**Background**

Police, fire crews and site inspectors often need to see an incident from above within minutes of arriving. They need a folding quadcopter with a zoom camera on a three-axis gimbal, which one person can carry, set up and fly. We sell through dealers, who train the users, stock spares and do repairs with hand tools.

**Goals**

- 400 aircraft a year.
- Take-off mass 3.1 kg, of which 0.7 kg is the camera payload.
- Hover for 30 minutes on one charge, on about 340 W. The dealers' chargers serve packs of 22.2 V nominal.
- Optical zoom of at least 25 times.
- The camera looks from straight down to 25° above level and 50° to each side, turns at 60°/s, and keeps the horizon level while the aircraft banks by up to 30°.
- Everything that the user folds or fits works without tools, and refuses to go on wrongly.

**Constraints**

- In flight, at most 1.15 m over the rotor tips. Folded, within 330 × 330 × 550 mm.
- On flat ground, at least 15 mm free under the camera, wherever it points.
- Outdoor use from -30 to +50 °C, dust and rain to IP53.
- Survives a 2 g landing taken on one side.
- Works cost at most 6,000 euros with camera and battery, without the ground station.
- We have an assembly floor, an electronics bench, a small machine shop and a print room. Regular suppliers do composites, sheet metal, castings, forgings, extrusions, plastics, rubber, springs, circuit boards and surface treatment.

# The design

**What hover asks of rotors and battery**

Thirty minutes at 340 W is 170 Wh. Cells of 8 Ah would hold 178 Wh, but the aircraft would draw about 345 W with them: 31 minutes to an empty pack, and 29 after heating from -30 °C. Six cells of 10 Ah in series give 22.2 V × 10 Ah = 222 Wh for 0.21 kg more, and suit the dealers' chargers.

Disc area sets the power. With 380 mm propellers on a 320 mm radius, the tips span 640 + 380 = 1,020 mm, and neighbours pass 73 mm apart. Propellers of 457 mm with the same gap would span about 1,207 mm, over the limit. Propellers of 330 mm would need 380/330 = 1.15 times the power.

My mass estimate is 3.74 kg, so each rotor lifts 9.2 N. That takes 53 W ideally, and about 90 W at 59 % overall efficiency. At 80 % motor efficiency and 63 turns a second the torque is 0.18 N m, against the motor's continuous 0.2 N m. At the motors' peak of 0.35 N m, full thrust is estimated at 71 N, or 1.9 times the weight.

**Folding down, with no wire in the hinge**

Arms that fold sideways would carry the propeller tips 372 mm from the middle at both ends, 744 mm in all. These fold 85° down instead, beside the legs. With each propeller turned 22° off its arm, the folded aircraft takes about 290 × 290 × 500 mm.

Leads through a hinge would fatigue, and would stop a dealer from unclipping an arm. Eight spring contacts in the socket therefore press on a board in the arm's root. Each motor phase has two contacts of 9 A, against a peak of 14 A.

The arm turns on a 5 mm hardened shaft. Full thrust gives 17.8 N × 0.239 m = 4.3 N m, which presses the arm's lip against the top of the socket with about 100 N. The thumb latch only carries the arm's weight. Its nose wedges, so play is taken up.

**Arms that do not ring with the rotors**

The rotors hover at 63 to 73 turns a second. A stiff carbon boom would not lift the arm's own frequency clear of that, because hinge and socket give more than the boom does. I go below instead: only the crown of the socket's stop bears, and its flanks stand 0.3 mm clear. I estimate under 50 Hz in both directions, to be confirmed by a tap test. The rotors pass through it as they spin up.

That frees the arm to be moulded in glass-filled nylon with a bonded belly cover. The cost limit favours this over carbon tubes with bonded ends.

**Legs long enough for the camera**

The camera sweeps a radius of 69 mm about a centre 90 mm above the ground. Roll lowers it by 3 mm and damper sag by 1 mm, so about 17 mm remains before the legs bend under the weight. Each leg turns on its arm's shaft, and raising the arm spreads it.

A 2 g landing on two legs puts 37 N on each foot, 183 mm out from the shaft: 6.7 N m. The leg carrier's tail takes this on the socket's floor, 6 to 9 mm behind the shaft, with about 880 N. The shaft then loads the socket's two walls to 460 N / (5 × 2.3 mm) = 40 MPa. Damp glass-filled nylon breaks at about 100 MPa, so the walls hold; the floor under the 880 N is still to be worked out.

**Body and battery**

Sockets moulded into the shell would need cores from four more directions, and a broken hinge would cost the whole shell. Separate nylon sockets are clamped between two polycarbonate shells by four M3 screws each. Below, a 1.5 mm aluminium plate carries the motor controllers and the radio, and sheds their heat.

The battery drops into a drained bay under two quarter-turn catches. Four 20 A leaves a pole carry the 60 A peak. Three 15 W foils warm the cells: 1.03 kg × 1 kJ/kg K × 40 K = 41 kJ, with some loss about 16 minutes from -30 to +10 °C. A user who must fly within minutes of arriving has to bring the pack warm: will the buyer agree to that?

**Holding a long lens still**

The bought block has 30 times zoom. At that setting the play in a gear train would show, so each axis has a direct drive of 0.09 N m continuous and 0.14 N m peak. One drive design serves all three axes, to save parts and cost.

Reaching 60°/s in 0.1 s takes at most 0.012 N m in pitch (0.455 kg at 50 mm) and 0.024 N m in roll (0.6 kg at 62 mm); both axes are balanced. Yaw takes at most 0.05 N m (0.76 kg at 80 mm). It also carries the unbalanced roll drive, yaw arm and yoke. Less the rotors of yaw and pitch, which do not stand behind its axis, these are about 0.24 kg at 60 mm: 0.05 N m at 20° of bank and 0.07 N m at 30°.

Two 6700 bearings guide each drive. Four dampers of 2 N/mm under about 0.85 kg give 15 Hz, and pass about 7 % of the rotors' shake at 63 Hz.

**Processes at 400 a year**

Shells, arms, sockets and legs are moulded, since four corners mean 1,600 pieces a year for many of the tools. Draft and ribs follow from that; bores that must line up are drilled or reamed afterwards. The gimbal's two bent frames are investment cast in aluminium and milled only at their seats. Drive bases, hubs and the window's bezel are turned from bar or tube. Gaskets are die-cut. Motors, propellers, bearings, cells and zoom block are bought.

**Leads, assembly and service**

The gimbal's looms run through hollow shafts with 8 mm bores, wide enough for their small plugs. Hard stops 10° beyond the yaw and roll ranges protect them when the power is off.

Motor controllers and radio go onto the belly plate, then the lower shell, the power and flight boards, the sockets and the upper shell. Arms, battery and gimbal are built apart. A dealer can change an arm, leg, battery or payload as a unit. A screw in each socket refuses an arm of the wrong hand, ribs refuse a turned battery or leg, and unlike pegs refuse a turned payload.

**Check against the brief**

- Mass 3.1 kg: missed, estimated at 3.74 kg. Payload 0.7 kg: missed, about 0.98 kg. The three metal-framed drives and the balanced ball are the price of a steady picture. Will the buyer take this mass, 375 W in hover and this payload? Less needs a smaller camera and gimbal, but 0.7 kg there still leaves 3.46 kg. Cells of 8 Ah, enough for a lighter aircraft, save 0.21 kg, and the airframe must lose 0.15 kg.
- Hover power 340 W: missed, about 375 W with electronics. Thirty minutes: met on paper. 222 Wh / 375 W gives 35 minutes to an empty pack, so 30 leave about 34 Wh in reserve. Thinner air at +50 °C takes about 396 W, for 33 minutes. Heating from -30 °C takes about 12 of the 222 Wh, and leaves 33 minutes; what the cells still yield at +10 °C is to be tested. The rotor motors need 0.18 N m of their continuous 0.2 N m, so their heat in hover at +50 °C is to be tested. 22.2 V: met.
- Zoom: met, 30 times against 25. View: missed in part. In level flight the camera turns from straight down to 30° up and 60° to each side, but near 49° aside a front leg stands in the picture, and raised views to the side pass through a propeller's disc. May the pilot turn the aircraft instead? Legs that swing clear in flight need drives.
- Level horizon at 30° of bank: the roll range of 40° meets it while the camera looks ahead. With the camera turned 50° aside, the bank shifts its pitch range by about 23°, so part of the view is missed there. Pitch must reach 48° up (25 + 23) and 113° down; the camera's front, which sweeps 69 mm, would then strike the yaw arm's cover, 64 mm above its centre. So the camera must hang about 8 mm lower, on legs longer by as much; its room at the yoke's rear boss is to be checked. At 30° yaw takes about 0.07 N m to hold and 0.12 N m to start, against its 0.09 and 0.14 N m: to be tested, with the drag of the looms. 60°/s: met near level; in a steep bank that test must show it.
- No tools, no wrong fitting: met for arms, legs, battery and payload. Missed for propellers, if the user changes them: they take a hexagon key, and either hand fits every motor. They need keyed quick-release hubs, or the buyer must leave them to dealers. The user must lift the aircraft, point the camera down and turn each propeller before folding.
- Span: met, 1,020 mm of 1,150. Folded size: met, about 290 × 290 × 500 mm within 330 × 330 × 550. Ground clearance: about 17 mm on stiff legs, against 15; to be tested, since the legs may bend by 2 mm under the weight. That leaves no margin, so the longer legs must make up for the bend too.
- IP53, -30 to +50 °C and the 2 g landing: to be tested.
- 400 a year: the moulded and cast pieces suit it.
- Cost: not costed; bought units, pieces, assembly and the moulds' share must be summed against 6,000 euros before release. Moulded arms and the common drive serve it.

I have yet to draw the lower camera, its wider pitch range and the longer legs into the model that follows; these and the buyer's answers hold up its release.

design.py (build123d, millimetres) builds the pieces and their assembly, and ends with product, the parts list, where each made piece names the folder of its shop programs. Part 1 of 5:

FILE: design.py
"""Folding surveillance quadcopter with a three-axis zoom camera."""
import math
from functools import cache

from build123d import *


ADD, CUT, KEEP = Mode.ADD, Mode.SUBTRACT, Mode.INTERSECT
SIDES = (1, -1)

# ---- Skeleton
SEAM_Z = 263  # the body's seam above the floor; body pieces have z = 0 there
HINGE_R, HINGE_Z = 81, 248  # shaft of arm and leg; socket and arm pieces have their origin there, x outward
ROTOR_R = 320
MOTOR_X = ROTOR_R - HINGE_R
ARM_WAYS = (45, 135, 225, 315)  # rear right, rear left, front left, front right
FLAT_WAYS = (0, 90, 180, 270)
HANDS = (1, -1, 1, -1)  # 1: the rotor turns clockwise seen from above
BLADE_WAYS = (113, 152, 31, 68)
STOW = 22  # to fold, each propeller is turned so far off its arm, and passes beside the leg
TWIST, TWIST_Z = 3, 30  # each rotor is tipped about its arm, so that thrust helps to yaw
ARM_FOLD, LEG_FOLD, LATCH_PRESS, CATCH_TURN = 85, 38, 10, 90  # the long legs fold round the camera
LEG_DROP = 42  # the carrier points so far below level
GIMBAL = (0, -18, 90)  # where the yaw axis crosses the roll axis
LOOK_UP, LOOK_LEFT = 22, 8
YAW, ROLL, PITCH_UP, PITCH_DOWN = 60, 40, 30, 90
OVERRUN = 10  # hard stops stand so far beyond the ranges of yaw and roll, and save the cables when the power is off

# ---- Holes for screws and inserts
CLEAR = {2: 2.4, 2.2: 2.6, 2.5: 2.9, 3: 3.4}
INSERT_HOLE, INSERT_L = {2: 3, 2.5: 3.5, 3: 4}, {2: 4, 2.5: 4, 3: 5}
TAPPING_PILOT = 1.8
STANDOFF_D = 4.2
PCB_T = 1.6

# ---- Inside corners of the mouldings: walls meet in half a wall's radius, ribs and bosses in these
RIB_BLEND, BOSS_BLEND = 0.8, 0.5

# ---- Body
BODY_WALL = 2.2
DECK_Z, CHIN_Z, BELLY_Z = 35, -26, -31
FLAT, DRUM_R, CORNER_R = 85, 83.6, 96.5  # at the seam
UPPER_FLAT = ((83.3, 11), (74.5, DECK_Z))  # the flats lean in, and the drum stands out of them as a V
LOWER_FLAT = ((83.4, -13), (77.5, CHIN_Z))
HOOD_Z, HOOD_BLEND = 32, 2.5  # top of the hoods at the socket mouths
LABEL_SEAT, DECK_PANEL = 0.3, (62, 75, 20)  # shallow seats for labels; on the deck from x, to x, half width
BREATHER, BREATHER_D = Plane((-UPPER_FLAT[0][0], 20, UPPER_FLAT[0][1]), z_dir=(-1, 0, 0)), 3  # in the left flat; it takes a porous plug
LAP, CORD_D, CORD_L = 1.6, 1, 86  # the lower shell's lip, and the sealing cord on it
BAY_HALF, BAY_CORNER, BAY_FLOOR = 56, 75, 1
BODY_BOLT_X, BODY_BOLT_Y = 43, 16  # two screws a socket, through the bay's floor
RIM_BOLT_X, RIM_BOLT_Y, RIM_WELL_D, RIM_SEAT_T = 70.5, 31.2, 6.4, 2  # two more, from below, clamp its ears between the shells' rims
BAY_DRAIN, BAY_DRAIN_WAYS, BAY_DRAIN_D, STANDPIPE_D, SPOUT_D = (53.4, 27), (45, 315), 3.2, 6.2, 5.4  # pipes lead rain from the bay out through the belly, beside the payload
DRAIN_SEAL_D, DRAIN_SEAL_T, DRAIN_SEAL_GAP = 7.2, 2, 1.4
FIELD_X, FIELD_L, FIELD_W = 28, 56, 16  # the battery's contact field
NOTCH_X, NOTCH_HALF = 74.5, 25.8  # room for arm and leg to fold
VENT_R, VENT_SLOTS, VENT_PITCH, SPREADER_T = 94, 15, 2.7, 1.5
DRAIN_R = 76.5  # outside the payload's rim
PAYLOAD_PEGS, PAYLOAD_PEG_H = {(-44, -33): 6, (44, -33): 4.5}, 7  # unlike, so that the payload goes on one way only
AERIALS, AERIAL_STUD, AERIAL_D, AERIAL_L = [(s * 61.5, 22) for s in SIDES], 6, 9, 26  # under the belly plate, one each side of the payload
PACK_KEY_Y, PACK_KEY_W, PACK_KEY_H = 20, 1.6, 3  # a rib in the bay refuses a battery that is turned
BAY_GASKET_W, BAY_GASKET_T, BAY_REBATE = 2.8, 3, 2.1  # squeezed by 30 %, and still by 25 % if the battery stands 0.15 high

# ---- Socket and hinge
SHAFT_D, SHAFT_L, SHAFT_PLAY, PIN_GRIP, THROAT = 5, 50, 0.06, 0.04, 4.7
STOP_X, STOP_LEAN = 9, 0.6  # the stop at the mouth
STOP_CROWN, STOP_RELIEF = 38, 0.3  # only its crown bears: on that and its fingers an arm swings at under 50 Hz either way, dry or damp, below the 63 to 73 turns a second of hover
ARCH = ((25, 16), (23.5, 25), (19, 35), (11.5, 44.5))  # half width and height of the arm's lip
HINGE_BORE = SHAFT_D + 0.1  # reamed behind the throat of the arm's fingers
SOCKET_BACK, SOCKET_WALL, SOCKET_FLOOR, SOCKET_FOOT, SOCKET_ROOF = -22.5, 2, -4.5, -9, 41.7
SOCKET_ROOM = ((22.3, 16), (21, 24.3), (16.8, 33.6), (10.6, SOCKET_ROOF))
SHELF_Z, SHELF_T, SHELF_END = 11, 3, BODY_BOLT_X - HINGE_R - 5
LUG_PLAN = ((-21.5, 23.6, 0), (-15, RIM_BOLT_Y + 4.5, 3), (-6, RIM_BOLT_Y + 4.5, 3), (-4.5, 23.6, 0))  # an ear on each flank, level with the shelf
KEY_Y, KEY_Z, KEY_X = 13.6, 31.5, -14
CONTACT_X, CONTACT_WAYS, CONTACT_PITCH = -15.3, 8, 4
PLUG_HALF, PLUG_BACK, PLUG_FRONT, PLUG_TOP = 16.5, -20, -11.5, -1.2
BRACKET_X, BRACKET_Y, BRACKET_Z = -29.5, 20.3, -5.5
SOCKET_SET, SEAL_X, SEAL_W, SEAL_T, SEAL_GAP, SEAL_FOOT = 0.3, 5.8, 3, 1.5, 1, 9  # foam tape between socket and body, squeezed by a third
SEAL_BACK = -8.5  # there the tape turns down to the socket's foot
SOCKET_DRAFT, SLOT_HALF, SLOT_FLOOR, SOCKET_CAP_HALF, SOCKET_CAP_T = 0.5, 7, SOCKET_ROOF - 3, 8.8, 1

# ---- Arm
ARM_WALL, ARM_DRAFT, ARM_BLEND = 1.6, 1.5, 1.5
LIP_X, LIP_Z, EAR_X, EAR_Z = 12.4, 10.2, 11.5, -5  # the ears' fronts lean by 3 degrees, where the mould shuts
ROOT_BACK, ROOT_HALF, ROOT_TAIL, ROOT_TOP, FINGER_Y, SNAP_ROOT = -19.7, 21.7, 20, 40.6, 17.3, 11
HEAD_R, HEAD_RIM, MOTOR_SEAT, RECESS_Z, RECESS_BLEND = 26.5, 19.5, 35.7, 38.2, 0.3
BOOM_PLAN = ((9.8, 25.6, 0), (21, 15.4, 19), (MOTOR_X - 34, 10.6, 42), (MOTOR_X - 9, HEAD_R, 26), (MOTOR_X + 12, HEAD_R, 28), (MOTOR_X + 32, 7, 15))  # x, half width, blend
BOOM_ROOF = ((5, 27, 43.3, 30), (14, 24, 43.3, 22), (24, 18, 43.3, 11), (40, 16, 43.2, 8), (110, 14.5, 42.9, 6.5), (185, 12.5, 42.5, 5),
             (205, 16, 42.3, 4.2), (225, 27, 42.1, 3), (245, 28, 42, 3), (261, 27, 41.4, 3.4), (275, 24, 39.4, 4))  # x, half width, crest, fall to the edge
BOOM_RIM = ((LIP_X, LIP_Z, 0), (15, LIP_Z, 2), (27, 26.5, 26), (MOTOR_X - 42, 27.5, 30), (MOTOR_X - 24, HEAD_RIM, 18))  # x, z, blend
SPINE_HALF, SPINE_H = 2.8, 1
COVER_END, COVER_SAG, CATCH_LIP_X = MOTOR_X - 27, 2.2, 2.6
WINDOW_Y, WINDOW_Z, WINDOW = 8.2, 27.5, 6.4
LIGHT_X, LIGHT_HALF, LIGHT_Z, LIGHT_H, LIGHT_T = MOTOR_X + 23.6, 10, 22, 14, 1
SHUT_OFF = 3  # the lean of faces on which the halves of a mould shut
PIVOT_X, PIVOT_Z, PIVOT_D, PIVOT_L, PIVOT_CHEEK = -11, 33.5, 3, 18, 5
ENTRY = 1  # chamfers on the fingers' tips and the carrier's ends
BUTTON_X0, BUTTON_X1, BUTTON_HALF, BUTTON_TOP, LATCH_HALF, LATCH_TOP = 16.5, 29.5, 5.2, 46.6, 4.5, 37.6
NOSE_X, NOSE_SLOPE = 6, 37  # 8 degrees steeper than the nose's own arc, so that it wedges and locks itself
NOSE_TOP, LATCH_STOP, LATCH_PLAY = 43.4, LATCH_TOP + 1, 0.2  # the latch rises until its nose is tight, and meets its stop only when the arm is folded
SPRING_X, SPRING_SEAT, SPRING_D, SPRING_WIRE, SPRING_FREE, SPRING_COILS = 17.5, 18.5, 6, 0.6, 20, 9
SPRING_PEG_Z, WIRE_GUIDE = PIVOT_Z - 5, (20, 28, 5.9, 7.5, 31)  # guide: from x, to x, from y, to y, top

# ---- Rotor
MOTOR_D, MOTOR_H, MOTOR_BOLTS, PROP_BOLTS, MOTOR_SHAFT, MOTOR_TEETH, MOTOR_POLES = 44.5, 25, 25, 12, 4, 18, 24
PROP_R, PROP_PITCH, PROP_HUB_D, PROP_HUB_T = 190, 127, 21, 4.4
BLADE = ((6, 7, -7, 3.6), (16, 8, -8, 3.6), (30, 11, -11, 3.3), (45, 14, -15.5, 3), (65, 15.5, -19, 2.7), (85, 14.8, -18.5, 2.4),
         (120, 12.3, -14, 2), (160, 9.2, -9, 1.6), (183, 7.3, -6.3, 1.3), (PROP_R, 5.5, -4.5, 1.1))  # radius, leading edge, trailing edge, thickness
BLADE_EDGE, PROP_PLATE_D, PROP_PLATE_T = 0.25, 18, 1.5  # trailing edge and clamp plate

# ---- Leg and carrier: x along the carrier, z out of the leg's back
CARRIER_R, CARRIER_HALF, CARRIER_L, POCKET_X, POCKET_HALF, POCKET_H = 6.5, 16.9, 27, 6.5, 14.2, 4.7
BARB_X, BARB_H, BARB_BACK, CARRIER_SLOTS = 14, 0.8, 35, (-11, -5.5, 0, 5.5, 11)  # the barb's back slopes, so that a firm pull frees the leg
POCKET_DRAFT, TONGUE_PLAY, TONGUE_TOP, TONGUE_RIBS, LEG_KEY = 0.5, 0.05, 1.8, ((5.3, 8.2), (10.6, 13.9)), (2, 2.2)  # the tongue tapers as its pocket does
LEG_WALL = 1.9
LEG = ((CARRIER_L, 6.4, 8.5, 15.5, 12.8), (60, 6.4, 8, 14.4, 15.6), (85, 5.6, 7.6, 13.6, 16.4), (110, 1.2, 7.2, 12.9, 16.4), (140, -7.4, 6.6, 12, 15.6),
       (220, -32, 5.2, 9.8, 13.6), (306, -58.4, 4, 7.6, 12.6))  # x, back, half width of back and of flanks, depth
LEG_CLIPS, LEG_RIBS = (45, 97, 149, 201), (70, 122, 174, 226, 274)
FOOT_X, FOOT_R, FOOT_T = 183, 11, 3

# ---- Battery and catches: x toward a catch, z from the seam
TRAY_HALF, TRAY_CORNER, TRAY_Z, TRAY_WALL, FLANGE_TOP = 55.4, 74.2, 3, 1.6, 36.6
LID_HALF, LID_CORNER, LID_Z, LID_TOP, LID_DOME, LID_WALL = 60, 79, 37.6, 67, 330, 1.8
SCOOP_X, SCOOP_Z, SCOOP_SLOPE, SCOOP_FLANK, SCOOP_PLAN = 25, 65.2, 10.5, 30, ((0, 15, 12), (45, 45, 0))  # the plan, from the nose outward: x, half width, blend
LID_BLEND, LID_RING_R = 1.2, 18
LID_SCREW, LID_SEAT, LID_BOSS, TRAY_BOSS_D = (53, 40.3), 58.4, 56.4, 7.2
LEDGE_X, LEDGE_HALF, LEDGE_Z = 54.6, 12.5, 40.4
CELL, CELLS, CELL_PAD_T, RIB_Z, CELL_FLOOR_T, POTTING_TOP = (94, 97, 7.2), 6, 0.4, 8.2, 1, 34  # the stack may swell by over 10 % before its corners meet the lid
STACK_X, STACK_Z = -1, RIB_Z + CELL_FLOOR_T
HEATER_T, HEATER_Y, HEATER_TAIL, HEATER_LIMIT = 0.2, 33, (3, 7), 40  # a foil warms each pair of cells, and its thermostat opens at so many degrees
RECEIVER, RECEIVER_SEAT = (31, 26, 5), 64.4  # the satellite receiver hangs in the lid's crown, 5 over the cells
CATCH_X, KNOB_R, KNOB_H, LOBE_R, POST_D, POST_TOP, CATCH_SCREW = 71.4, 11, 8, 15.6, 7, 46, (69.5, 16)
CATCH_SPRING_D, CATCH_SPRING_H, CATCH_WASHER_D, CATCH_WASHER_T, CATCH_LIFT = 10, 1.6, 12, 1, 0.15
CATCH_WELL = 2.1  # the base's screws lie under the knob's sweep

# ---- Boards in the body, z from the seam
ESC_Z, ESC_HALF, ESC_IN, ESC_OUT, ESC_HOLES = -28.5, 14.5, 22, 78, ((26, 10.5), (74, -10.5))
ESC_PAD, ESC_PADS = (22, 9, 3), [(60, s * 6.7) for s in SIDES]  # under the transistors and beside the pins, squeezed by a sixth
POWER_Z, POWER_HALF, FLIGHT_Z, STACK_R = -16.5, 38, -7.9, 18
RADIO_WAY, RADIO_R, RADIO_SIZE = 45, 46.5, (30, 19, 4)  # on the belly plate, under the rear right socket, where no payload covers the plate
RADIO_HOLES, RADIO_STANDOFF_D, RADIO_GAP, RADIO_PAD = [(s * 12.5, s * 7.2) for s in SIDES], 3.2, 0.5, (20, 19, 0.6)  # two screws pull it onto standoffs, and squeeze the pad by a sixth
MODULE_T = 1.2  # the board of a bought module
PAYLOAD_PLUG, PLUG_FLANGE = (20, 8), 0.9
COMPASS_SIZE, COMPASS_Y, COMPASS_Z = (16, 12, 3.5), 40, 20  # on the bay's wall that is farthest from the battery's straps

# ---- Payload: z from the gimbal's middle
BASE_TOP, TIER_Z, KEEL_Z, BASE_WALL = SEAM_Z + BELLY_Z - SPREADER_T - GIMBAL[2], 114, 105, 1.8
DAMPER_X, DAMPER_Y, DAMPER_D, DAMPER_H = 41, 30, 18, 11
TIER_HALF, TIER_FRONT, TIER_R = DAMPER_X + 12, -DAMPER_Y - 12, 12
KEEL_HALF, KEEL_FRONT, KEEL_BACK, KEEL_R, BASE_BACK, KEEL_HOLE = 29.5, -55, 43.5, 17, 45, 34
HANGER_Z, HANGER_T = 99, 2.5
PORT_D, PORT_Z, PORT_WAY, GRIP_HALF, GRIP_H = 5, 114, 225, 6, 6  # a plugged service hole in the keel's left corner, and a finger notch under its front
KEEPER_Y, KEEPER_D, KEEPER_HOLE, KEEPER_WASHER, KEEPER_TRAVEL = 32, 7, 11, 15, 3  # two posts catch the gimbal if a damper tears
DUST_SEAL_T, DUST_SEAL_BORE, DUST_SEAL_R, DUST_SEAL_END = 5, 43.6, 25.2, 7.6  # soft foam round the keel's three holes, stuck to hanger and keel, so that it follows the dampers as a boot
BASE_LID_T, BASE_LID_GAP, BASE_GASKET_T, BASE_GASKET_W, PROCESSOR_Y, PROCESSOR_PAD = 1.5, 2.2, 3, 3, -18, (30, 30, 2.5)
BASE_LID_Z, BASE_LID_SCREWS = BASE_TOP - BASE_LID_GAP - BASE_LID_T, [(s * x, y) for x, y in ((44, 15), (16, -45)) for s in SIDES]
GIMBAL_BOARD_Z, GIMBAL_BOARD_SCREW = 117.5, (21, 27)
DRIVE_D, DRIVE_H, BASE_BOLTS, HUB_BOLTS, BOARD_BOLTS = 43, 21.5, 38.5, 18, 23.6
DRIVE_FLANGE, DRIVE_TUBE, DRIVE_TUBE_H, DRIVE_BORE, HUB_T, HUB_SPIGOT, HUB_BOSS = 3.5, 19, 16.1, 8, 4.9, 39, 24  # the bore passes a JST SH plug beside the other leads
BASE_PILOT, HUB_PILOT, PILOT_H, PILOT_PLAY = 33, 12, 2, 0.05
BEARING_BORE, BEARING_D, BEARING_W, BEARING_Z, BEARING_FLANGE = 10, 15, 4, (0, 11.5), (16.5, 0.8)  # 6700 and F6700
EAR_D, EAR_T, EAR_PROUD, ROLL_RING_D = 25, 4, 0.5, 45  # the frames' machined faces stand proud of their bars
YOKE_X, IDLER_X, YOKE_BACK, YOKE_BEVEL, YOKE_BEND, YOKE_BAR, YOKE_LUG = 48.5, 50.5, 56.5, 80, 25, 14, (38, 45.5)  # inner faces of the yoke's frame; on its bevels x + y is constant
YOKE_SHIFT = 4  # the pitch motor is on the left, so yoke and camera stand so far right of the roll axis, and balance on it
YOKE_R, YOKE_SET, YOKE_H, BOSS_R, CAP_X, COVER_WALL = 62, 8, 19, 24, 56, 1.6
YAW_TOP = HANGER_Z - DRIVE_H
YAW_BACK, YAW_BEVEL, YAW_BAR_W, YAW_BAR_T, YAW_COVER_HALF = YOKE_BACK + EAR_T + DRIVE_H, 32, 12, 8, 18
YAW_STOP_R, YAW_STOP_D, VISOR_Y, VISOR_Z, VISOR_T = 29, 8, 67.5, 24.8, 2.4
BALL_R, BAND_HALF, BALL_WALL, BALL_SIDE, BALL_BOSS_R, BARREL_R, BARREL_Z, COLLAR_R, COLLAR_Z = 48, 15, 1.6, 48, 24.8, 40.6, 51, 41.8, 31
BALL_STRETCH, BALL_END_T, RIM_W, RIM_LIP, TONGUE_H = 3, 1.4, 2.8, 1.4, 0.8
FELT_W, FELT_T, FELT_GRIP, LEAD_PLUG_L, LEAD_LANE, YAW_LANE_R, LENS_GASKET_T = 2, 1.5, 0.1, 4, 1.3, 1.9, 1  # the dust seals of axles, hollow shafts and lens
BEZEL_R, BEZEL_Z, GLASS_R, GLASS_T, BULKHEAD_Z = 43.5, (46.5, 54), 40, 1, 27
GLASS_SEAT, GLASS_GASKET_T, BEZEL_SCREW_Z, BEZEL_SCREW_WAYS, DIMPLE_D, DIMPLE_TIP = 0.7, 1, 48.6, (30, 150, 270), 2.1, 39.25
ZOOM, ZOOM_SHIFT, ZOOM_BACK, ZOOM_TAIL, LENS_R, ZOOM_SCREW = (38, 52), 2.5, -33, -36.8, 22, (17, 21.5)
CHEEK_SCREW, CHEEK_DOWELS, CHEEK_T, DOWEL_D, DOWEL_L = (19, 20.5), ((12.5, 21), (-12.5, -21)), 3, 2.5, 6
SINK_R, SINK_FLANGE_R, SINK_SEAT, SINK_Z, SINK_PAD = 24.4, 27, -40, -38.5, (28, 28, 2)  # the heat sink is also the weight that balances the camera
SINK_SLOTS, SINK_SLOT_W, SINK_PITCH, SINK_FLOOR = 6, 3, 6, -45.5
CHEEK_X, MASK_Z, MASK_R, MASK_RISE, MASK_FLAT = YOKE_X - DRIVE_H, BULKHEAD_Z + 4, BARREL_R - 2.8, 5, 0.4
BALL_SCREW, IMU_Y, IMU_HOLES = (15, 32.8), 27.4, ((-6.5, -13), (6.5, 13))


# ---- Features that all pieces use
def tan(degrees):
    return math.tan(math.radians(degrees))


def polar(r, degrees):
    return r * math.cos(math.radians(degrees)), r * math.sin(math.radians(degrees))


def turned_by(point, degrees):
    return polar(math.hypot(*point), math.degrees(math.atan2(point[1], point[0])) + degrees)


def four(x, y):
    return [(x * a, y * b) for a in SIDES for b in SIDES]


def ring_of(diameter, count=4, start=45):
    return [polar(diameter / 2, start + k * 360 / count) for k in range(count)]


def anticlockwise(corners):
    corners = [(*c, 0)[:3] for c in corners]
    return corners if sum(a[0] * b[1] - b[0] * a[1] for a, b in zip(corners, corners[1:] + corners[:1])) > 0 else corners[::-1]


def bends(corners):
    """Each corner with its blend radius, the ways in and out, and the angle turned there."""
    corners = anticlockwise(corners)
    for before, (x, y, r), after in zip(corners[-1:] + corners, corners, corners[1:] + corners[:1]):
        here = Vector(x, y)
        into, out = (here - Vector(*before[:2])).normalized(), (Vector(*after[:2]) - here).normalized()
        yield here, r, into, out, math.atan2(into.cross(out).Z, into.dot(out))


def outline(corners):
    """A face from corners (x, y) or (x, y, blend radius)."""
    blends = []
    for here, r, into, out, turn in bends(corners):
        reach = r * abs(math.tan(turn / 2))
        middle = here + (out - into).normalized() * r * (1 / math.cos(turn / 2) - 1) if r else here
        blends.append((here - into * reach, middle, here + out * reach))
    edges = []
    for (start, middle, end), following in zip(blends, blends[1:] + blends[:1]):
        if (end - start).length > 1e-6:
            edges.append(Edge.make_three_point_arc(start, middle, end))
        edges.append(Edge.make_line(end, following[0]))
    return Face(Wire(edges))


def inset(corners, by):
    """The outline with every side moved inward."""
    moved = []
    for here, r, into, out, turn in bends(corners):
        p = here + Vector(-into.Y - out.Y, into.X + out.X) * (by / (1 + math.cos(turn)))
        moved.append((p.X, p.Y, r and max(r - by * math.copysign(1, turn), 0.2)))
    return moved


def shifted(corners, dx, dy=0):
    return [(x + dx, y + dy, *r) for x, y, *r in corners]


def octagon(half, corner, blend=3):
    """A square with its corners cut off at that distance from the middle."""
    near = corner * math.sqrt(2) - half
    return [(*turned_by((half, near * s), way), blend) for way in FLAT_WAYS for s in (-1, 1)]


def between(rows, x):
    """The row at x, on curves that pass through the rows and never overshoot them."""
    rates = [[(v - u) / (b[0] - a[0]) for u, v in zip(a, b)] for a, b in zip(rows, rows[1:])]
    slopes = [rates[0], *([2 * p * q / (p + q) if p * q > 0 else 0 for p, q in zip(a, b)] for a, b in zip(rates, rates[1:])), rates[-1]]
    k = max(0, min(sum(r[0] <= x for r in rows) - 1, len(rows) - 2))
    h = rows[k + 1][0] - rows[k][0]
    t = (x - rows[k][0]) / h
    return [(1 + 2 * t) * (1 - t) ** 2 * a + t * (1 - t) ** 2 * h * p + t * t * (3 - 2 * t) * b + t * t * (t - 1) * h * q
            for a, b, p, q in zip(rows[k], rows[k + 1], slopes[k], slopes[k + 1])]


def steps(start, end, count):
    return [start + (end - start) * k / count for k in range(count + 1)]


def creases(part, hollow=True, where=lambda middle: True, least=45):
    """The sharp edges that are to be blended: a piece's inside corners or, if not hollow, the outer edges of a room."""
    sides = {}
    for face in part.faces():
        for edge in face.edges():
            if where(edge @ 0.5):
                sides.setdefault(edge, []).append((face.normal_at(edge @ 0.5), edge % 0.5))
    return [edge for edge, ((a, along), *other) in sides.items() for b, _ in other if a.get_angle(b) > least and (a.cross(b).dot(along) < 0) == hollow]


class Slab(BasePartObject):
    """An outline drawn out from level a to level b of a plane, narrowing by its draft."""

    def __init__(self, corners, a, b, draft=0, on=Plane.XY, mode=ADD):
        first = outline(corners).moved(Pos(0, 0, a))
        if draft:
            last = outline(inset(corners, abs(b - a) * tan(draft))).moved(Pos(0, 0, b))
            solid = Solid.make_loft([first.outer_wire(), last.outer_wire()], ruled=True)
        else:
            solid = Solid.extrude(first, (0, 0, b - a))
        super().__init__(solid.moved(on.location), mode=mode)


class Pad(Slab):
    """A block between two x, two y and two levels, with draft and round corners."""

    def __init__(self, x0, x1, y0, y1, a, b, draft=0, r=0, on=Plane.XY, mode=ADD):
        super().__init__([(x0, y0, r), (x1, y0, r), (x1, y1, r), (x0, y1, r)], a, b, draft, on, mode)


class Peg(BasePartObject):
    """A boss or hole of diameter d at level a, narrowing by its draft toward level b."""

    def __init__(self, d, a, b, draft=0, at=(0, 0), on=Plane.XY, mode=ADD):
        foot, h = Plane((*at, a), z_dir=(0, 0, b - a)), abs(b - a)
        solid = Solid.make_cone(d / 2, d / 2 - h * tan(draft), h, foot) if draft else Solid.make_cylinder(d / 2, h, foot)
        super().__init__(solid.moved(on.location), mode=mode)


class InsertHole(Peg):
    """The tapered seat of a heat-set insert at level a, cored on to level b."""

    def __init__(self, d, a, b, at=(0, 0)):
        super().__init__(INSERT_HOLE[d] + 0.03, a, b, 0.6, at, mode=CUT)


class Turned(BasePartObject):
    """A profile of (radius, level) or (radius, level, blend) turned about a plane's normal."""

    def __init__(self, profile, on=Plane.XY, mode=ADD):
        super().__init__(Solid.revolve(outline(profile).moved(Plane.XZ.location), 360, Axis.Z).moved(on.location), mode=mode)


ALONG_X, SIDE_VIEW = Plane.YZ, Plane.XZ  # outlines in (y, z) with levels in x; outlines in (x, z) with levels in -y
ALONG_Y = Plane.ZX  # outlines in (z, x) with levels in y


# ---- Arms
def arch(rows, bottom, grow=0):
    half = [(rows[0][0] + 0.4 + grow, bottom), *((y + grow, z + grow * (z == rows[-1][1]), 5) for y, z in rows)]
    return half + [(-p[0], *p[1:]) for p in half[::-1]]


def twisted(hand):
    """The head's frame: on the motor's axis, tipped about the arm."""
    return Pos(MOTOR_X, 0, TWIST_Z) * Rot(-hand * TWIST, 0, 0) * Pos(0, 0, -TWIST_Z)


@cache
def boom_plan(wall=0):
    half = [(BOOM_PLAN[0][0] - 3 * bool(wall), BOOM_PLAN[0][1] + 2.7 * bool(wall), 0), *BOOM_PLAN[1:]]
    return inset(half + [(x, -y, r) for x, y, r in half[::-1]], wall)


@cache
def boom_roof(hand, sink=0, spine=False):
    """All that lies under the arm's top, which flows from an arch at the root to a low dome on the head."""
    sections = []
    for x in steps(BOOM_ROOF[0][0], BOOM_ROOF[-1][0], 30):
        _, half, crest, fall = between(BOOM_ROOF, x)
        crest, half = crest - sink * (1 + fall / 150), half - sink * fall / 16
        if spine:
            edge = [(0, y, crest + z) for y, z in ((-SPINE_HALF - 0.5, -1), (-SPINE_HALF + 0.7, SPINE_H), (SPINE_HALF - 0.7, SPINE_H), (SPINE_HALF + 0.5, -1))]
            wire = Wire.make_polygon(edge)
        else:
            top = Edge.make_bezier((0, -half, crest - fall), (0, -0.55 * half, crest + fall / 3), (0, 0.55 * half, crest + fall / 3), (0, half, crest - fall))
            wire = Wire([top, *Wire.make_polygon([(0, half, crest - fall), (0, half + 9, 0), (0, -half - 9, 0), (0, -half, crest - fall)], close=False).edges()])
        turn = hand * TWIST * min(max((x - 40) / 170, 0), 1)
        sections.append(wire.moved(Pos(x, 0, TWIST_Z) * Rot(-turn, 0, 0) * Pos(0, 0, -TWIST_Z)))
    return Solid.make_loft(sections)


def under_rim(lift=0, start=LIP_X):
    """The side view of all that lies under the seam between arm and cover."""
    rim = [(start, LIP_Z), *BOOM_RIM[1:], (MOTOR_X + 90, HEAD_RIM)]
    return [(x, z + lift, *r) for x, z, *r in rim] + [(MOTOR_X + 90, -60), (start, -60)]


@cache
def boom(hand, wall=0):
    with BuildPart() as body:
        Slab(boom_plan(wall), LIP_Z - 2 - wall, 46, ARM_DRAFT)
        add(boom_roof(hand, wall), mode=KEEP)
        if wall in (0, ARM_WALL):
            roof = body.faces().sort_by(Axis.Z)[-1]
            fillet([edge for edge in roof.edges() if edge.bounding_box().max.X > LIP_X], ARM_WALL / 2 if wall else ARM_BLEND)
    return body.part


def root_flanks(wall=0):
    """The root's front view: its flanks lean, where the fingers' slits open."""
    half = [(ROOT_HALF - wall - (z - PCB_T) * tan(SHUT_OFF), z) for z in (-10, 30)]
    return half + [(-y, z) for y, z in half[::-1]]


@cache
def root(wall=0):
    """The block that enters the socket: sloping shoulders, and a narrow house for the latch."""
    foot, front = PCB_T - 8 * bool(wall), STOP_X + 1.2
    half = [(front + 0.2 * (not wall), ROOT_HALF - wall), (-7, ROOT_HALF - wall), (ROOT_BACK + wall, ROOT_TAIL - wall)]
    plan = half + [(x, -y) for x, y in half[::-1]]
    with BuildPart() as body:
        Slab(plan, PCB_T, 30 - wall, 1)
        Slab([(-30, -2), (30, -2), (30, 7.8 - 1.4 * wall), (0, 36 - 1.4 * wall), (-30, 7.8 - 1.4 * wall)], -30, 30, on=ALONG_X, mode=KEEP)
        Slab(root_flanks(wall), -30, 30, on=ALONG_X, mode=KEEP)
        with BuildPart() as house:
            Pad(-16.8 + wall, front + 0.2 * (not wall), -9.6 + wall, 9.6 - wall, 20, ROOT_TOP - wall, 1)
            Slab([(-30, 0), (30, 0), (30, 45), (-7.2, ROOT_TOP - wall * 1.1 + 0.6), (-30, 28.6 - wall * 1.1)], -30, 30, on=SIDE_VIEW, mode=KEEP)
        if wall:
            Slab(plan, PCB_T, foot)
    return body.part


def recesses(grow=0):
    """The four wedges that let the motor screws in."""
    wedge = shifted(inset([(-3.7, -8, 3.2), (14, 9), (14, 24), (-4.4, 24)], -grow), *ring_of(MOTOR_BOLTS)[0])
    return [[(x * a, y * b, r) for x, y, r in wedge] for a in SIDES for b in SIDES]


@cache
def hinge_gaps():
    """The gap between pivot finger and snap finger as it is moulded, with no undercut, and the two slits that let the latter spring: the arm pulls off at 70 degrees of fold, or when it is overloaded."""
    with BuildPart() as gaps:
        Peg(THROAT - 0.04, -ROOT_HALF - 0.2, ROOT_HALF + 0.2, on=SIDE_VIEW)
        Slab([(0.02 - THROAT / 2, 0), (THROAT / 2 - 0.02, 0), (THROAT / 2, -2), (3.6, -6), (-3.6, -6), (-THROAT / 2, -2)], -ROOT_HALF - 0.2, ROOT_HALF + 0.2, on=SIDE_VIEW)
        Pad(0.3, 2.3, -ROOT_HALF - 0.6, ROOT_HALF + 0.6, 0, SNAP_ROOT, 0.7)
        Pad(4.9, 6.6, -ROOT_HALF - 0.6, ROOT_HALF + 0.6, -6, SNAP_ROOT, 0.7)
    return gaps.part


@cache
def light_windows():
    half = WINDOW / 2 + 0.1
    with BuildPart() as windows:
        for s in SIDES:
            Pad(s * WINDOW_Y - half, s * WINDOW_Y + half, WINDOW_Z - half, WINDOW_Z + half, MOTOR_X + 33, LIGHT_X + 0.3, 0.6, on=ALONG_X)
    return windows.part


@cache
def arm_moulding(hand):
    stop_top = STOP_X + 50 * tan(STOP_LEAN)
    with BuildPart() as pads:
        with Locations(twisted(hand)):
            for wedge in recesses(2):
                Slab(wedge, 45, MOTOR_SEAT, 4)
    with BuildPart() as room:
        add(boom(hand, ARM_WALL))
        add(pads.part, mode=CUT)
        Slab([(0, 0), (LIP_X - 0.05, 0), (LIP_X + 0.5, 50), (0, 50)], -40, 40, on=SIDE_VIEW, mode=CUT)
        fillet(creases(room.part, False, lambda p: p.Z > LIP_Z + 2 and p.X < LIP_X + 1.5), RIB_BLEND)
        fillet(creases(room.part, False, lambda p: p.Z > HEAD_RIM and p.X > MOTOR_X - 39), BOSS_BLEND)
        for s in SIDES:  # ribs for the light board
            Pad(LIGHT_X - 1.6, LIGHT_X - 0.05, s * (LIGHT_HALF - 1.5), s * 24, 46, LIGHT_Z + 3, 0.6, mode=CUT)
    with BuildPart() as arm:
        add(boom(hand))
        with BuildPart() as spine:
            add(boom_roof(hand, spine=True))
            Slab(boom_plan(0.7), LIP_Z - 2, 46, ARM_DRAFT, mode=KEEP)
            Pad(0, STOP_X + 2, -10, 10, 30, 50, mode=CUT)
        Slab(under_rim(start=0), -40, 40, on=SIDE_VIEW, mode=CUT)
        with BuildPart(mode=CUT):  # the flare stays within the lip
            Pad(0, LIP_X - 0.8, -40, 40, 0, 50)
            Slab(arch(ARCH, EAR_Z, -0.1), 0, 20, on=ALONG_X, mode=CUT)
        with BuildPart() as lip:
            Slab(arch(ARCH, EAR_Z), 0, 20, on=ALONG_X)
            Slab([(STOP_X + EAR_Z * tan(STOP_LEAN), EAR_Z), (EAR_X, EAR_Z), (LIP_X, LIP_Z), (LIP_X - 0.5, 50), (stop_top, 50)], -40, 40, on=SIDE_VIEW, mode=KEEP)
            Pad(0, 20, -FINGER_Y - 0.1, FINGER_Y + 0.1, EAR_Z - 1, LIP_Z, 0.6, mode=CUT)
            add(root())
            fillet(creases(lip.part, where=lambda p: p.Z > 2 * LIP_Z - 4 and p.X > 0), BOSS_BLEND)
        add(room.part, mode=CUT)
        with BuildPart(mode=CUT) as hollow:
            add(root(1.8))
            fillet(creases(hollow.part, False, lambda p: p.Z > PCB_T + 0.1 and p.X < STOP_X - 1), RIB_BLEND)
            for s in SIDES:  # cheeks that hold the latch's pin
                Pad(PIVOT_X - 3, PIVOT_X + 3, s * PIVOT_CHEEK, s * 9, ROOT_TOP, PIVOT_Z - 3.1, 0.6, mode=CUT)
        Pad(STOP_X - 2, LIP_X + 2, -FINGER_Y, FINGER_Y, 0, LIP_Z, mode=CUT)
        Pad(STOP_X - 2, LIP_X + 2, -7.9, 7.9, LIP_Z - 1, LATCH_STOP, 1, mode=CUT)  # way for latch and wires
        for s in SIDES:  # pivot finger and snap finger
            with BuildPart() as fingers:
                Slab([(-5.4, -4, 1.2), (STOP_X + 1.4, EAR_Z + 0.02), (STOP_X + 1.4, 19), (-6.7, 19)], -s * FINGER_Y, -s * (ROOT_HALF - 0.4), on=SIDE_VIEW)
                Slab([(s * (FINGER_Y + 0.15), -6), (s * (ROOT_HALF - 0.5), -6), (s * (ROOT_HALF - 0.4), 2), (s * (ROOT_HALF - 0.9), 15.6), (s * (FINGER_Y - 0.1), 19)], -10, 12, on=ALONG_X, mode=KEEP)
        add(hinge_gaps(), mode=CUT)
        entry = [(FINGER_Y + 2 * ENTRY, EAR_Z - 0.2), (FINGER_Y - 0.2, EAR_Z + 2.4 * ENTRY)]
        Slab(entry + [(-y, z) for y, z in entry[::-1]], -10, LIP_X + 1, on=ALONG_X, mode=CUT)
        with BuildPart():  # key: meets the screw in a socket of the other hand
            Pad(KEY_X + 0.5, KEY_X + 2.5, hand * 8.5, hand * 14.6, 24.5, KEY_Z - 0.3, 1)
            Slab([(hand * 8.5, 24.6), (hand * 14.6, 24.6), (hand * 14.7, 21.6), (hand * 11.6, 24.5)], KEY_X + 0.52, KEY_X + 2.48, on=ALONG_X)
        with BuildPart(mode=CUT) as openings:  # for the motor's screws, the latch and the lights
            with Locations(twisted(hand)):
                for wedge in recesses(0.5):
                    Slab(wedge, 45, RECESS_Z, 4.5)
                fillet([edge for floor in openings.faces().sort_by(Axis.Z)[:4] for edge in floor.edges()], RECESS_BLEND)
                with Locations(*ring_of(MOTOR_BOLTS)):
                    Peg(CLEAR[3], MOTOR_SEAT - 1, RECESS_Z + 1)
            Pad(-5, 7.6, -LATCH_HALF - 0.5, LATCH_HALF + 0.5, LATCH_TOP, 45)
            Pad(BUTTON_X0 - 0.8, BUTTON_X1 + 1.8, -BUTTON_HALF - 0.5, BUTTON_HALF + 0.5, 38, 46, 1, r=1)
            add(light_windows())
    return arm.part


@cache
def make_arm(hand):
    with BuildPart() as arm:
        add(arm_moulding(hand))
        with BuildPart(mode=CUT):
            Peg(PIVOT_D - PIN_GRIP, -12, 12, at=(PIVOT_X, PIVOT_Z), on=SIDE_VIEW)
            Peg(HINGE_BORE, -ROOT_HALF - 0.2, ROOT_HALF + 0.2, on=SIDE_VIEW)
    return arm.part


@cache
def belly(lift=0):
    """All that lies above the arm's rounded underside."""
    rim = {edge: edge.bounding_box() for edge in outline(under_rim()).edges()}
    sections = []
    for x in steps(LIP_X - 4, COVER_END + 4, 42):
        upright = Axis((max(x, LIP_X + 0.1), 0, 0), (0, 1, 0))
        z = max(p.Y for edge, box in rim.items() if box.min.X <= upright.position.X <= box.max.X for p in edge.find_intersection_points(upright))
        half = between(BOOM_ROOF, x)[1] + 2
        steep = 1 + 0.6 * max(0, 1 - abs(x - 20) / 12)
        sag = COVER_SAG * min(1, max(0, x - LIP_X) / 30) + 0.3
        edge, low = z + (lift - 1.3) * steep, z + (lift - 1.3) * steep - sag * 4 / 3
        curve = Edge.make_bezier((x, -half, edge), (x, -0.6 * half, low), (x, 0.6 * half, low), (x, half, edge))
        sections.append(Wire([curve, *Wire.make_polygon([(x, half, edge), (x, half + 9, 45), (x, -half - 9, 45), (x, -half, edge)], close=False).edges()]))
    return Solid.make_loft(sections)


@cache
def make_arm_cover():
    with BuildPart() as cover:
        Slab(boom_plan(0.45), 0, 40)
        add(belly(), mode=KEEP)
        with BuildPart(mode=KEEP) as under:
            Slab(under_rim(start=0), -40, 40, on=SIDE_VIEW)
            with BuildPart() as tongue:  # stands inside the arm's wall, and takes the glue
                Slab(under_rim(1.6, 0), -40, 40, on=SIDE_VIEW)
                Slab(boom_plan(ARM_WALL + 0.7), 0, 40, mode=KEEP)
                Pad(LIP_X + 20, 300, -40, 40, 0, 40, mode=KEEP)
        with BuildPart(mode=CUT):
            Slab(boom_plan(ARM_WALL + 1.9), 0, 40)
            add(belly(1.6), mode=KEEP)
        Pad(LIP_X + 0.05, COVER_END, -40, 40, 0, 40, mode=KEEP)
        Pad(CATCH_LIP_X, LIP_X + 1.5, -FINGER_Y + 0.4, FINGER_Y - 0.4, LIP_Z - 1.7, LIP_Z)  # second lip: lifts the leg carrier by its tooth
        for s in SIDES:  # heels: they press the folded leg against its stop
            Pad(LIP_X - 1.5, LIP_X + 1, s * 7, s * 13, LIP_Z - 1, CARRIER_R + 0.1 + (LIP_X + 1) * tan(ARM_FOLD - LEG_FOLD - LEG_DROP), 2)
        with BuildPart() as seat:
            Peg(SPRING_D + 1.2, 8, SPRING_SEAT, 1, at=(SPRING_X, 0))
            x0, x1, y0, y1, top = WIRE_GUIDE
            for s in SIDES:  # they keep the leads from under the button
                Pad(x0, x1, s * y0, s * y1, 12, top, 0.6)
            add(belly(0.8), mode=KEEP)
        Peg(SPRING_D - 1.6, SPRING_SEAT, SPRING_PEG_Z - (SPRING_X + 1 - PIVOT_X) * tan(LATCH_PRESS), 3, at=(SPRING_X, 0))  # guides the spring and stops the button
        Peg(3.4, 5, SPRING_SEAT - 1.5, 1, at=(SPRING_X, 0), mode=CUT)
        Peg(2.5, 5, 12, at=(6, 0), mode=CUT)  # drain
    return cover.part


@cache
def make_latch():
    """Pivot at the origin; the nose stands behind the bar in the socket's roof."""
    nose = lambda z: (NOSE_X - (z - SOCKET_ROOF) * tan(NOSE_SLOPE), z)
    back, down = polar(LATCH_PLAY / 2, NOSE_SLOPE)
    eye = (PIVOT_X - back, PIVOT_Z - down)  # it bears on the pin in the line of the nose's thrust
    with BuildPart() as latch:
        with Locations((-PIVOT_X, 0, -PIVOT_Z)):
            for s in SIDES:
                Slab([(PIVOT_X, PIVOT_Z - 1.5), (0, PIVOT_Z), (BUTTON_X1, PIVOT_Z), (BUTTON_X1, LATCH_TOP), (NOSE_X + 0.4, LATCH_TOP), nose(41.1), nose(NOSE_TOP), (2.8, NOSE_TOP),
                      (-4.4, 39.6), (-4.4, LATCH_TOP - 0.4), (PIVOT_X, PIVOT_Z + 2.4)], 0, s * LATCH_HALF, 0.6, on=SIDE_VIEW)
                Slab([(BUTTON_X0, PIVOT_Z + 0.01), (BUTTON_X1 + 0.01, PIVOT_Z + 0.01), (BUTTON_X1 + 0.01, BUTTON_TOP - 1, 1.2), (BUTTON_X0, BUTTON_TOP, 1.2)], 0, s * BUTTON_HALF, 0.6, on=SIDE_VIEW)
                Peg(5.6, 0, s * (PIVOT_CHEEK - 0.2), 0.6, at=eye, on=SIDE_VIEW)
            for s in SIDES:
                Pad(BUTTON_X0 + 1.8, BUTTON_X1 - 1.8, PIVOT_Z + 1.8, 41.8, s * (BUTTON_HALF + 0.1), s * 1, 1, r=1, on=SIDE_VIEW, mode=CUT)
                Slab([(-1, 35.6), (4.4, 35.6), (4.4, 40.4), (2.8, 41.6), (-1, 39.4)], s * (LATCH_HALF + 0.1), s * 1, 1, on=SIDE_VIEW, mode=CUT)
            for x in steps(BUTTON_X0 + 2.7, BUTTON_X1 - 2.7, 3):  # grip
                Peg(1.3, -6, 6, at=(x, BUTTON_TOP + 0.2 - (x - BUTTON_X0) / (BUTTON_X1 - BUTTON_X0)), on=SIDE_VIEW, mode=CUT)
            Peg(SPRING_D - 1.8, PIVOT_Z + 1, SPRING_PEG_Z, 3, at=(SPRING_X, 0))
            Peg(PIVOT_D + LATCH_PLAY, -8, 8, at=eye, on=SIDE_VIEW, mode=CUT)
    return latch.part


def make_latch_spring():
    with BuildPart() as spring:
        Peg(SPRING_D, 0, PIVOT_Z - SPRING_SEAT)
        Peg(SPRING_D - 2 * SPRING_WIRE, 0, PIVOT_Z - SPRING_SEAT, mode=CUT)
    return spring.part


@cache
def make_light_lens():
    """Two clear studs on a bridge; they fill the windows in the head. Origin on the motor's axis."""
    with BuildPart() as lens:
        Pad(-WINDOW_Y - WINDOW / 2, WINDOW_Y + WINDOW / 2, WINDOW_Z - WINDOW / 2 + 0.1, WINDOW_Z + WINDOW / 2 - 0.1, 26.1, 27.3, on=ALONG_X)
        Slab(shifted(boom_plan(ARM_WALL + 0.65), -MOTOR_X), 0, 40, mode=KEEP)
        with BuildPart() as studs:
            for s in SIDES:
                Pad(s * WINDOW_Y - WINDOW / 2 + 0.05, s * WINDOW_Y + WINDOW / 2 - 0.05, WINDOW_Z - WINDOW / 2 + 0.05, WINDOW_Z + WINDOW / 2 - 0.05, 26.1, 33, 0.6, on=ALONG_X)
            Slab(shifted(boom_plan(0.6), -MOTOR_X), 0, 40, mode=KEEP)
        for s in SIDES:
            Peg(3.6, 26, 28.2, 8, at=(s * (WINDOW_Y - 0.6), WINDOW_Z), on=ALONG_X, mode=CUT)
    return lens.part


# ---- Propellers
def blade_slope(r):
    """Rise of the blade's chord toward its leading edge: a true helix that fades into the hub."""
    fade = min(max((r - 11) / 36, 0), 1)
    return PROP_PITCH / (2 * math.pi * max(r, 40)) * fade * fade * (3 - 2 * fade)


PROP_HOLES = [(MOTOR_SHAFT + 0.1, (0, 0)), *((CLEAR[3], at) for at in ring_of(PROP_BOLTS, 2, 0))]  # motor makers' hub: 4 mm pilot, two M3 at 12 mm


@cache
def make_propeller(hand):
    """Bought. The motor's seat is z = 0, thrust is +z."""
    sections = []
    for r in steps(BLADE[0][0], PROP_R, 26):
        _, lead, trail, thick = between(BLADE, r)
        at = lambda f, up: (r, -hand * (y := lead + (trail - lead) * f), y * blade_slope(r) - PROP_HUB_T + 0.4 + up)
        nose = at(0, 0.3 * thick)
        back = Edge.make_bezier(nose, at(0, 1.2 * thick), at(0.5, 1.25 * thick), at(1, BLADE_EDGE))
        face = Edge.make_bezier(at(1, 0), at(0.55, 0.35 * thick), at(0, -0.25 * thick), nose)
        sections.append(Wire([back, Edge.make_line(at(1, BLADE_EDGE), at(1, 0)), face]))
    with BuildPart() as propeller:
        Peg(PROP_HUB_D, -PROP_HUB_T, 0)
        with PolarLocations(0, 2):
            add(Solid.make_loft(sections))
        for d, at in PROP_HOLES:
            Peg(d, -PROP_HUB_T, 0, at=at, mode=CUT)
    return propeller.part


def make_propeller_plate():
    with BuildPart() as plate:
        Peg(PROP_PLATE_D, 0, -PROP_PLATE_T)
        for d, at in PROP_HOLES:
            Peg(d, 0, -PROP_PLATE_T, at=at, mode=CUT)
    return plate.part


# ---- Sockets, carriers and legs
SOCKET_SKIN = arch(ARCH, -14, -SOCKET_SET)


def socket_side():
    """The socket's side view: the stop leans a little, rolls round the shaft, and ends as the stop of the folded arm."""
    lean, end = -STOP_LEAN, -STOP_LEAN - ARM_FOLD
    corner = polar(STOP_X / math.cos(math.radians(ARM_FOLD / 2)), lean - ARM_FOLD / 2)
    foot = turned_by((STOP_X, -6), end)
    return [turned_by((STOP_X, 50), lean), (*corner, STOP_X + 0.6), foot, (foot[0] - 0.5, SOCKET_FOOT), (-60, SOCKET_FOOT + 0.5), (-60, 50)]

@cache
def socket_room():
    with BuildPart() as room:
        Slab(arch(SOCKET_ROOM, -14, 0.05), STOP_X + 1, SOCKET_BACK + SOCKET_WALL, SOCKET_DRAFT, on=ALONG_X)
        folded = lambda z: (-(CARRIER_R + z * math.cos(math.radians(LEG_DROP + LEG_FOLD))) / math.sin(math.radians(LEG_DROP + LEG_FOLD)), z)
        Slab([(-30, SOCKET_FLOOR + 0.2), folded(SOCKET_FLOOR), folded(-15), (-30, -15)], -30, 30, on=SIDE_VIEW, mode=CUT)  # floor: the carrier's two stops
        fillet(creases(room.part, False, lambda p: p.X < SOCKET_BACK / 2 and p.Z > SOCKET_FLOOR - 1), RIB_BLEND)
        for s in SIDES:  # keying bosses
            Peg(5.6, SOCKET_BACK, KEY_X, 1, at=(s * KEY_Y, KEY_Z), on=ALONG_X, mode=CUT)
            Pad(s * KEY_Y, s * 21, KEY_Z - 0.4, KEY_Z + 1.6, SOCKET_BACK, KEY_X - 0.5, 1, on=ALONG_X, mode=CUT)
    return room.part


@cache
def socket_windows():
    """What is open toward the back: the connector's way, with room for its plungers, and the slot behind the latch's bar."""
    catch = lambda z: (NOSE_X + 0.04 - (z - SOCKET_ROOF) * tan(NOSE_SLOPE), z)
    with BuildPart() as windows:
        Pad(-SLOT_HALF, SLOT_HALF, SLOT_FLOOR, 50, SOCKET_BACK - 1, 8, 3, on=ALONG_X)
        Slab([(-30, 30), catch(30), catch(50), (-30, 50)], -10, 10, on=SIDE_VIEW, mode=KEEP)
        Pad(-PLUG_HALF - 0.8, PLUG_HALF + 0.8, -12, PLUG_TOP + 0.3, SOCKET_BACK - 1, PLUG_FRONT + 0.1, SHUT_OFF, on=ALONG_X)
        Pad(-PLUG_HALF + 1.1, PLUG_HALF - 1.1, -8, 0.4, SOCKET_BACK - 1, SOCKET_BACK + SOCKET_WALL + 0.5, 1, on=ALONG_X)
    return windows.part


@cache
def socket_moulding():
    with BuildPart() as socket:
        Slab(SOCKET_SKIN, STOP_X + 1, SOCKET_BACK, SOCKET_DRAFT, on=ALONG_X)
        Slab(socket_side(), -30, 30, on=SIDE_VIEW, mode=KEEP)
        flanks = [(STOP_X - STOP_RELIEF, -10), (STOP_X + 3, -10), (STOP_X + 3, STOP_CROWN + 3), (STOP_X - STOP_RELIEF, STOP_CROWN - STOP_RELIEF)]
        Slab(diagonal(-STOP_LEAN, flanks), -30, 30, on=SIDE_VIEW, mode=CUT)  # they stand clear of the arm's lip
        Slab([(SOCKET_BACK + 0.5, SHELF_Z - 0.2), (SOCKET_BACK + 0.5, SHELF_Z + SHELF_T), (SHELF_END, SHELF_Z + SHELF_T), (SHELF_END, SHELF_Z)], -BODY_BOLT_Y - 5, BODY_BOLT_Y + 5, on=SIDE_VIEW)
        for s in SIDES:
            with BuildPart():
                Pad(s * 8.1, s * 10.2, 0, SHELF_Z + 1, SOCKET_BACK + 0.5, SHELF_END + 2, 0.6, on=ALONG_X)
                Slab([(SOCKET_BACK + 0.5, 0.8), (SOCKET_BACK + 0.5, SHELF_Z + 2), (SHELF_END + 3, SHELF_Z + 2), (SHELF_END + 3, SHELF_Z)], -20, 20, on=SIDE_VIEW, mode=KEEP)
            Peg(5.6, SOCKET_BACK + 0.5, BRACKET_X, 1, at=(s * BRACKET_Y, BRACKET_Z), on=ALONG_X)
            with BuildPart():  # ear
                Slab([(x, s * y, r) for x, y, r in LUG_PLAN], SHELF_Z - 1, SHELF_Z + SHELF_T + 1)
                grow = (RIM_BOLT_Y - 20) * tan(SOCKET_DRAFT)
                Pad(SHELF_Z - grow, SHELF_Z + SHELF_T + grow, -30, 0, s * 20, s * 40, SOCKET_DRAFT, on=ALONG_Y, mode=KEEP)
        fillet(creases(socket.part, where=lambda p: 0 < p.Z < SHELF_Z + 2 * SHELF_T), RIB_BLEND)  # shelf, gussets and ears
        add(socket_room(), mode=CUT)
        add(socket_windows(), mode=CUT)
        for s in SIDES:
            Peg(TAPPING_PILOT, KEY_X, KEY_X - 7.2, at=(s * KEY_Y, KEY_Z), on=ALONG_X, mode=CUT)
            Peg(TAPPING_PILOT, BRACKET_X, BRACKET_X + 7, at=(s * BRACKET_Y, BRACKET_Z), on=ALONG_X, mode=CUT)
            Peg(CLEAR[3], SHELF_Z - 1, SHELF_Z + 5, at=(BODY_BOLT_X - HINGE_R, s * BODY_BOLT_Y), mode=CUT)
    return socket.part


@cache
def make_socket():
    with BuildPart() as socket:
        add(socket_moulding())
        Peg(SHAFT_D - PIN_GRIP, -30, 30, on=SIDE_VIEW, mode=CUT)  # the shaft is pressed in, and the lower body's cheeks shut it in
        for s in SIDES:
            Peg(CLEAR[3], SHELF_Z - 1, SHELF_Z + 5, at=(RIM_BOLT_X - HINGE_R, s * RIM_BOLT_Y), mode=CUT)
    return socket.part


@cache
def make_socket_seal():
    """Tape over the socket's roof, back along both flanks, and down to its foot."""
    front, back = SEAL_X + SEAL_W, SEAL_BACK + SEAL_W
    with BuildPart() as seal:
        Slab(inset(SOCKET_SKIN, -SEAL_T), STOP_X + 1, SOCKET_BACK, SOCKET_DRAFT, on=ALONG_X)
        Slab(SOCKET_SKIN, STOP_X + 1, SOCKET_BACK, SOCKET_DRAFT, on=ALONG_X, mode=CUT)
        Slab([(front, 60), (front, SEAL_FOOT - SEAL_W), (back, SEAL_FOOT - SEAL_W), (back, SOCKET_FOOT), (SEAL_BACK, SOCKET_FOOT), (SEAL_BACK, SEAL_FOOT), (SEAL_X, SEAL_FOOT), (SEAL_X, 60)],
             -40, 40, on=SIDE_VIEW, mode=KEEP)
    return seal.part


SOCKET_TOP = Pos(STOP_X + 1, 0, ARCH[-1][1] - SOCKET_SET) * Rot(0, -SOCKET_DRAFT, 0) * Pos(-STOP_X - 1, 0, 0)


def make_socket_cap():
    """Shuts the latch's slot toward the body: it lies on the socket's roof, z = 0, and its tab fills the back wall."""
    with BuildPart() as cap:
        Pad(SOCKET_BACK, SEAL_X - 0.3, -SOCKET_CAP_HALF, SOCKET_CAP_HALF, 0, SOCKET_CAP_T, r=0.5)
        Pad(SOCKET_BACK + 0.6, SOCKET_BACK + SOCKET_WALL, 0.25 - SLOT_HALF, SLOT_HALF - 0.25, 0, SLOT_FLOOR + 0.55 - ARCH[-1][1] + SOCKET_SET, 0.6)
    return cap.part


@cache
def make_connector_bracket():
    with BuildPart() as bracket:
        Pad(-BRACKET_Y - 3, BRACKET_Y + 3, SOCKET_FOOT - 2, BRACKET_Z + 3, BRACKET_X - 2, BRACKET_X, r=1.5, on=ALONG_X)
        Pad(-PLUG_HALF, PLUG_HALF, SOCKET_FOOT - 1.9, SOCKET_FOOT + 0.05, BRACKET_X, PLUG_FRONT - 0.5, 0.5, on=ALONG_X)
        for s in SIDES:
            Pad(s * (PLUG_HALF - 2), s * (PLUG_HALF - 0.2), SOCKET_FOOT - 1, BRACKET_Z + 2.5, BRACKET_X, PLUG_BACK, 1, on=ALONG_X)
            Peg(CLEAR[2.2], BRACKET_X - 2, BRACKET_X, at=(s * BRACKET_Y, BRACKET_Z), on=ALONG_X, mode=CUT)
        Pad(-13.5, 13.5, SOCKET_FOOT + 0.6, 0, BRACKET_X - 2, BRACKET_X, r=1, on=ALONG_X, mode=CUT)  # way for the leads
    return bracket.part


def contact_places():
    return [(k - (CONTACT_WAYS - 1) / 2) * CONTACT_PITCH for k in range(CONTACT_WAYS)]


def make_spring_connector():
    with BuildPart() as connector:
        Pad(PLUG_BACK, PLUG_FRONT, -PLUG_HALF, PLUG_HALF, SOCKET_FOOT, PLUG_TOP)
        for y in contact_places():
            Peg(2, PLUG_TOP, 0, 12, at=(CONTACT_X, y))  # plungers, as pressed
    return connector.part


def make_connector_seal():
    """Sealant, poured into the socket's window round the spring connector and its leads."""
    with BuildPart() as seal:
        Pad(SOCKET_BACK, PLUG_BACK, -PLUG_HALF - 1, PLUG_HALF + 1, SOCKET_FOOT + 0.4, 0.6)
        Pad(PLUG_BACK, PLUG_FRONT + 0.4, -PLUG_HALF - 1, PLUG_HALF + 1, SOCKET_FOOT + 0.4, SOCKET_FLOOR)
        for piece in (socket_moulding(), make_spring_connector(), make_connector_bracket()):
            add(piece, mode=CUT)
    return seal.part.solids().sort_by(SortBy.VOLUME)[-1]


@cache
def carrier_pocket():
    with BuildPart() as pocket:
        Pad(-POCKET_HALF, POCKET_HALF, -POCKET_H, POCKET_H, CARRIER_L, POCKET_X - 0.3, POCKET_DRAFT, on=ALONG_X)
    return pocket.part


@cache
def carrier_moulding():
    level = lambda *points: [turned_by(p, LEG_DROP) for p in points]
    with BuildPart() as carrier:
        with BuildSketch(SIDE_VIEW) as side:
            Circle(CARRIER_R)
            Rectangle(CARRIER_L, 2 * CARRIER_R, align=(Align.MIN, Align.CENTER))
            add(outline(level((0, SOCKET_FLOOR), (-9.4, SOCKET_FLOOR), (-10.3, -1.6), (-5, -0.6))))  # tail: bears on the socket's floor when the leg is spread
            add(outline(level((CATCH_LIP_X - 0.1, 3), (CATCH_LIP_X - 0.1, 10.1), (-0.4, 10.3), (-1.6, 3))))  # tooth
        extrude(amount=CARRIER_HALF - ENTRY, both=True, taper=0.5)
        for end in (carrier.faces().sort_by(Axis.Y)[k] for k in (0, -1)):
            extrude(end, ENTRY, taper=45)
        for s in SIDES:
            Peg(SHAFT_D, s * 18, 0, 0.6, on=SIDE_VIEW, mode=CUT)
        add(carrier_pocket(), mode=CUT)
        Pad(-LEG_KEY[0] / 2, LEG_KEY[0] / 2, -POCKET_H - 0.5, LEG_KEY[1] - POCKET_H, POCKET_X - 0.5, CARRIER_L, POCKET_DRAFT, on=ALONG_X)  # key: refuses a leg that is upside down
        Pad(BARB_X - 4.6, BARB_X + 0.1, -4.5, 4.5, 8, 3, mode=CUT)  # window for the leg's barb
        for y in CARRIER_SLOTS:
            Pad(BARB_X + 3, CARRIER_L - 2.5, y - 1.7, y + 1.7, 8, 3, mode=CUT)
    return carrier.part


@cache
def make_carrier():
    with BuildPart() as carrier:
        add(carrier_moulding())
        Peg(SHAFT_D + SHAFT_PLAY, -20, 20, on=SIDE_VIEW, mode=CUT)
    return carrier.part


@cache
def leg_body(wall=0):
    """The leg's outside or, with a wall, the room under its back."""
    sections = []
    for x in steps(LEG[0][0], LEG[-1][0], 20):
        _, z, back, flank, depth = between(LEG, x)
        half = [(flank - wall + 0.3 * bool(wall), z - depth - 5 * bool(wall)), (flank - 0.5 - wall, z - 0.55 * depth - 0.4 * wall, 2 * wall), (back - 0.5 * wall, z - 1.04 * wall, wall)]
        sections.append(outline(half + [(-y, *rest) for y, *rest in half[::-1]]).outer_wire().moved(ALONG_X.offset(x).location))
    return Solid.make_loft(sections)


FLOOR_OF_LEG = Rot(0, -LEG_DROP, 0) * Pos(FOOT_X, 0, -HINGE_Z)


@cache
def foot_slot():
    with BuildPart() as slot:
        Slab([(283, -1.2), (300.5, -2.4), (300.5, 2.4), (283, 1.2)], -48, -59.5, 3)
    return slot.part
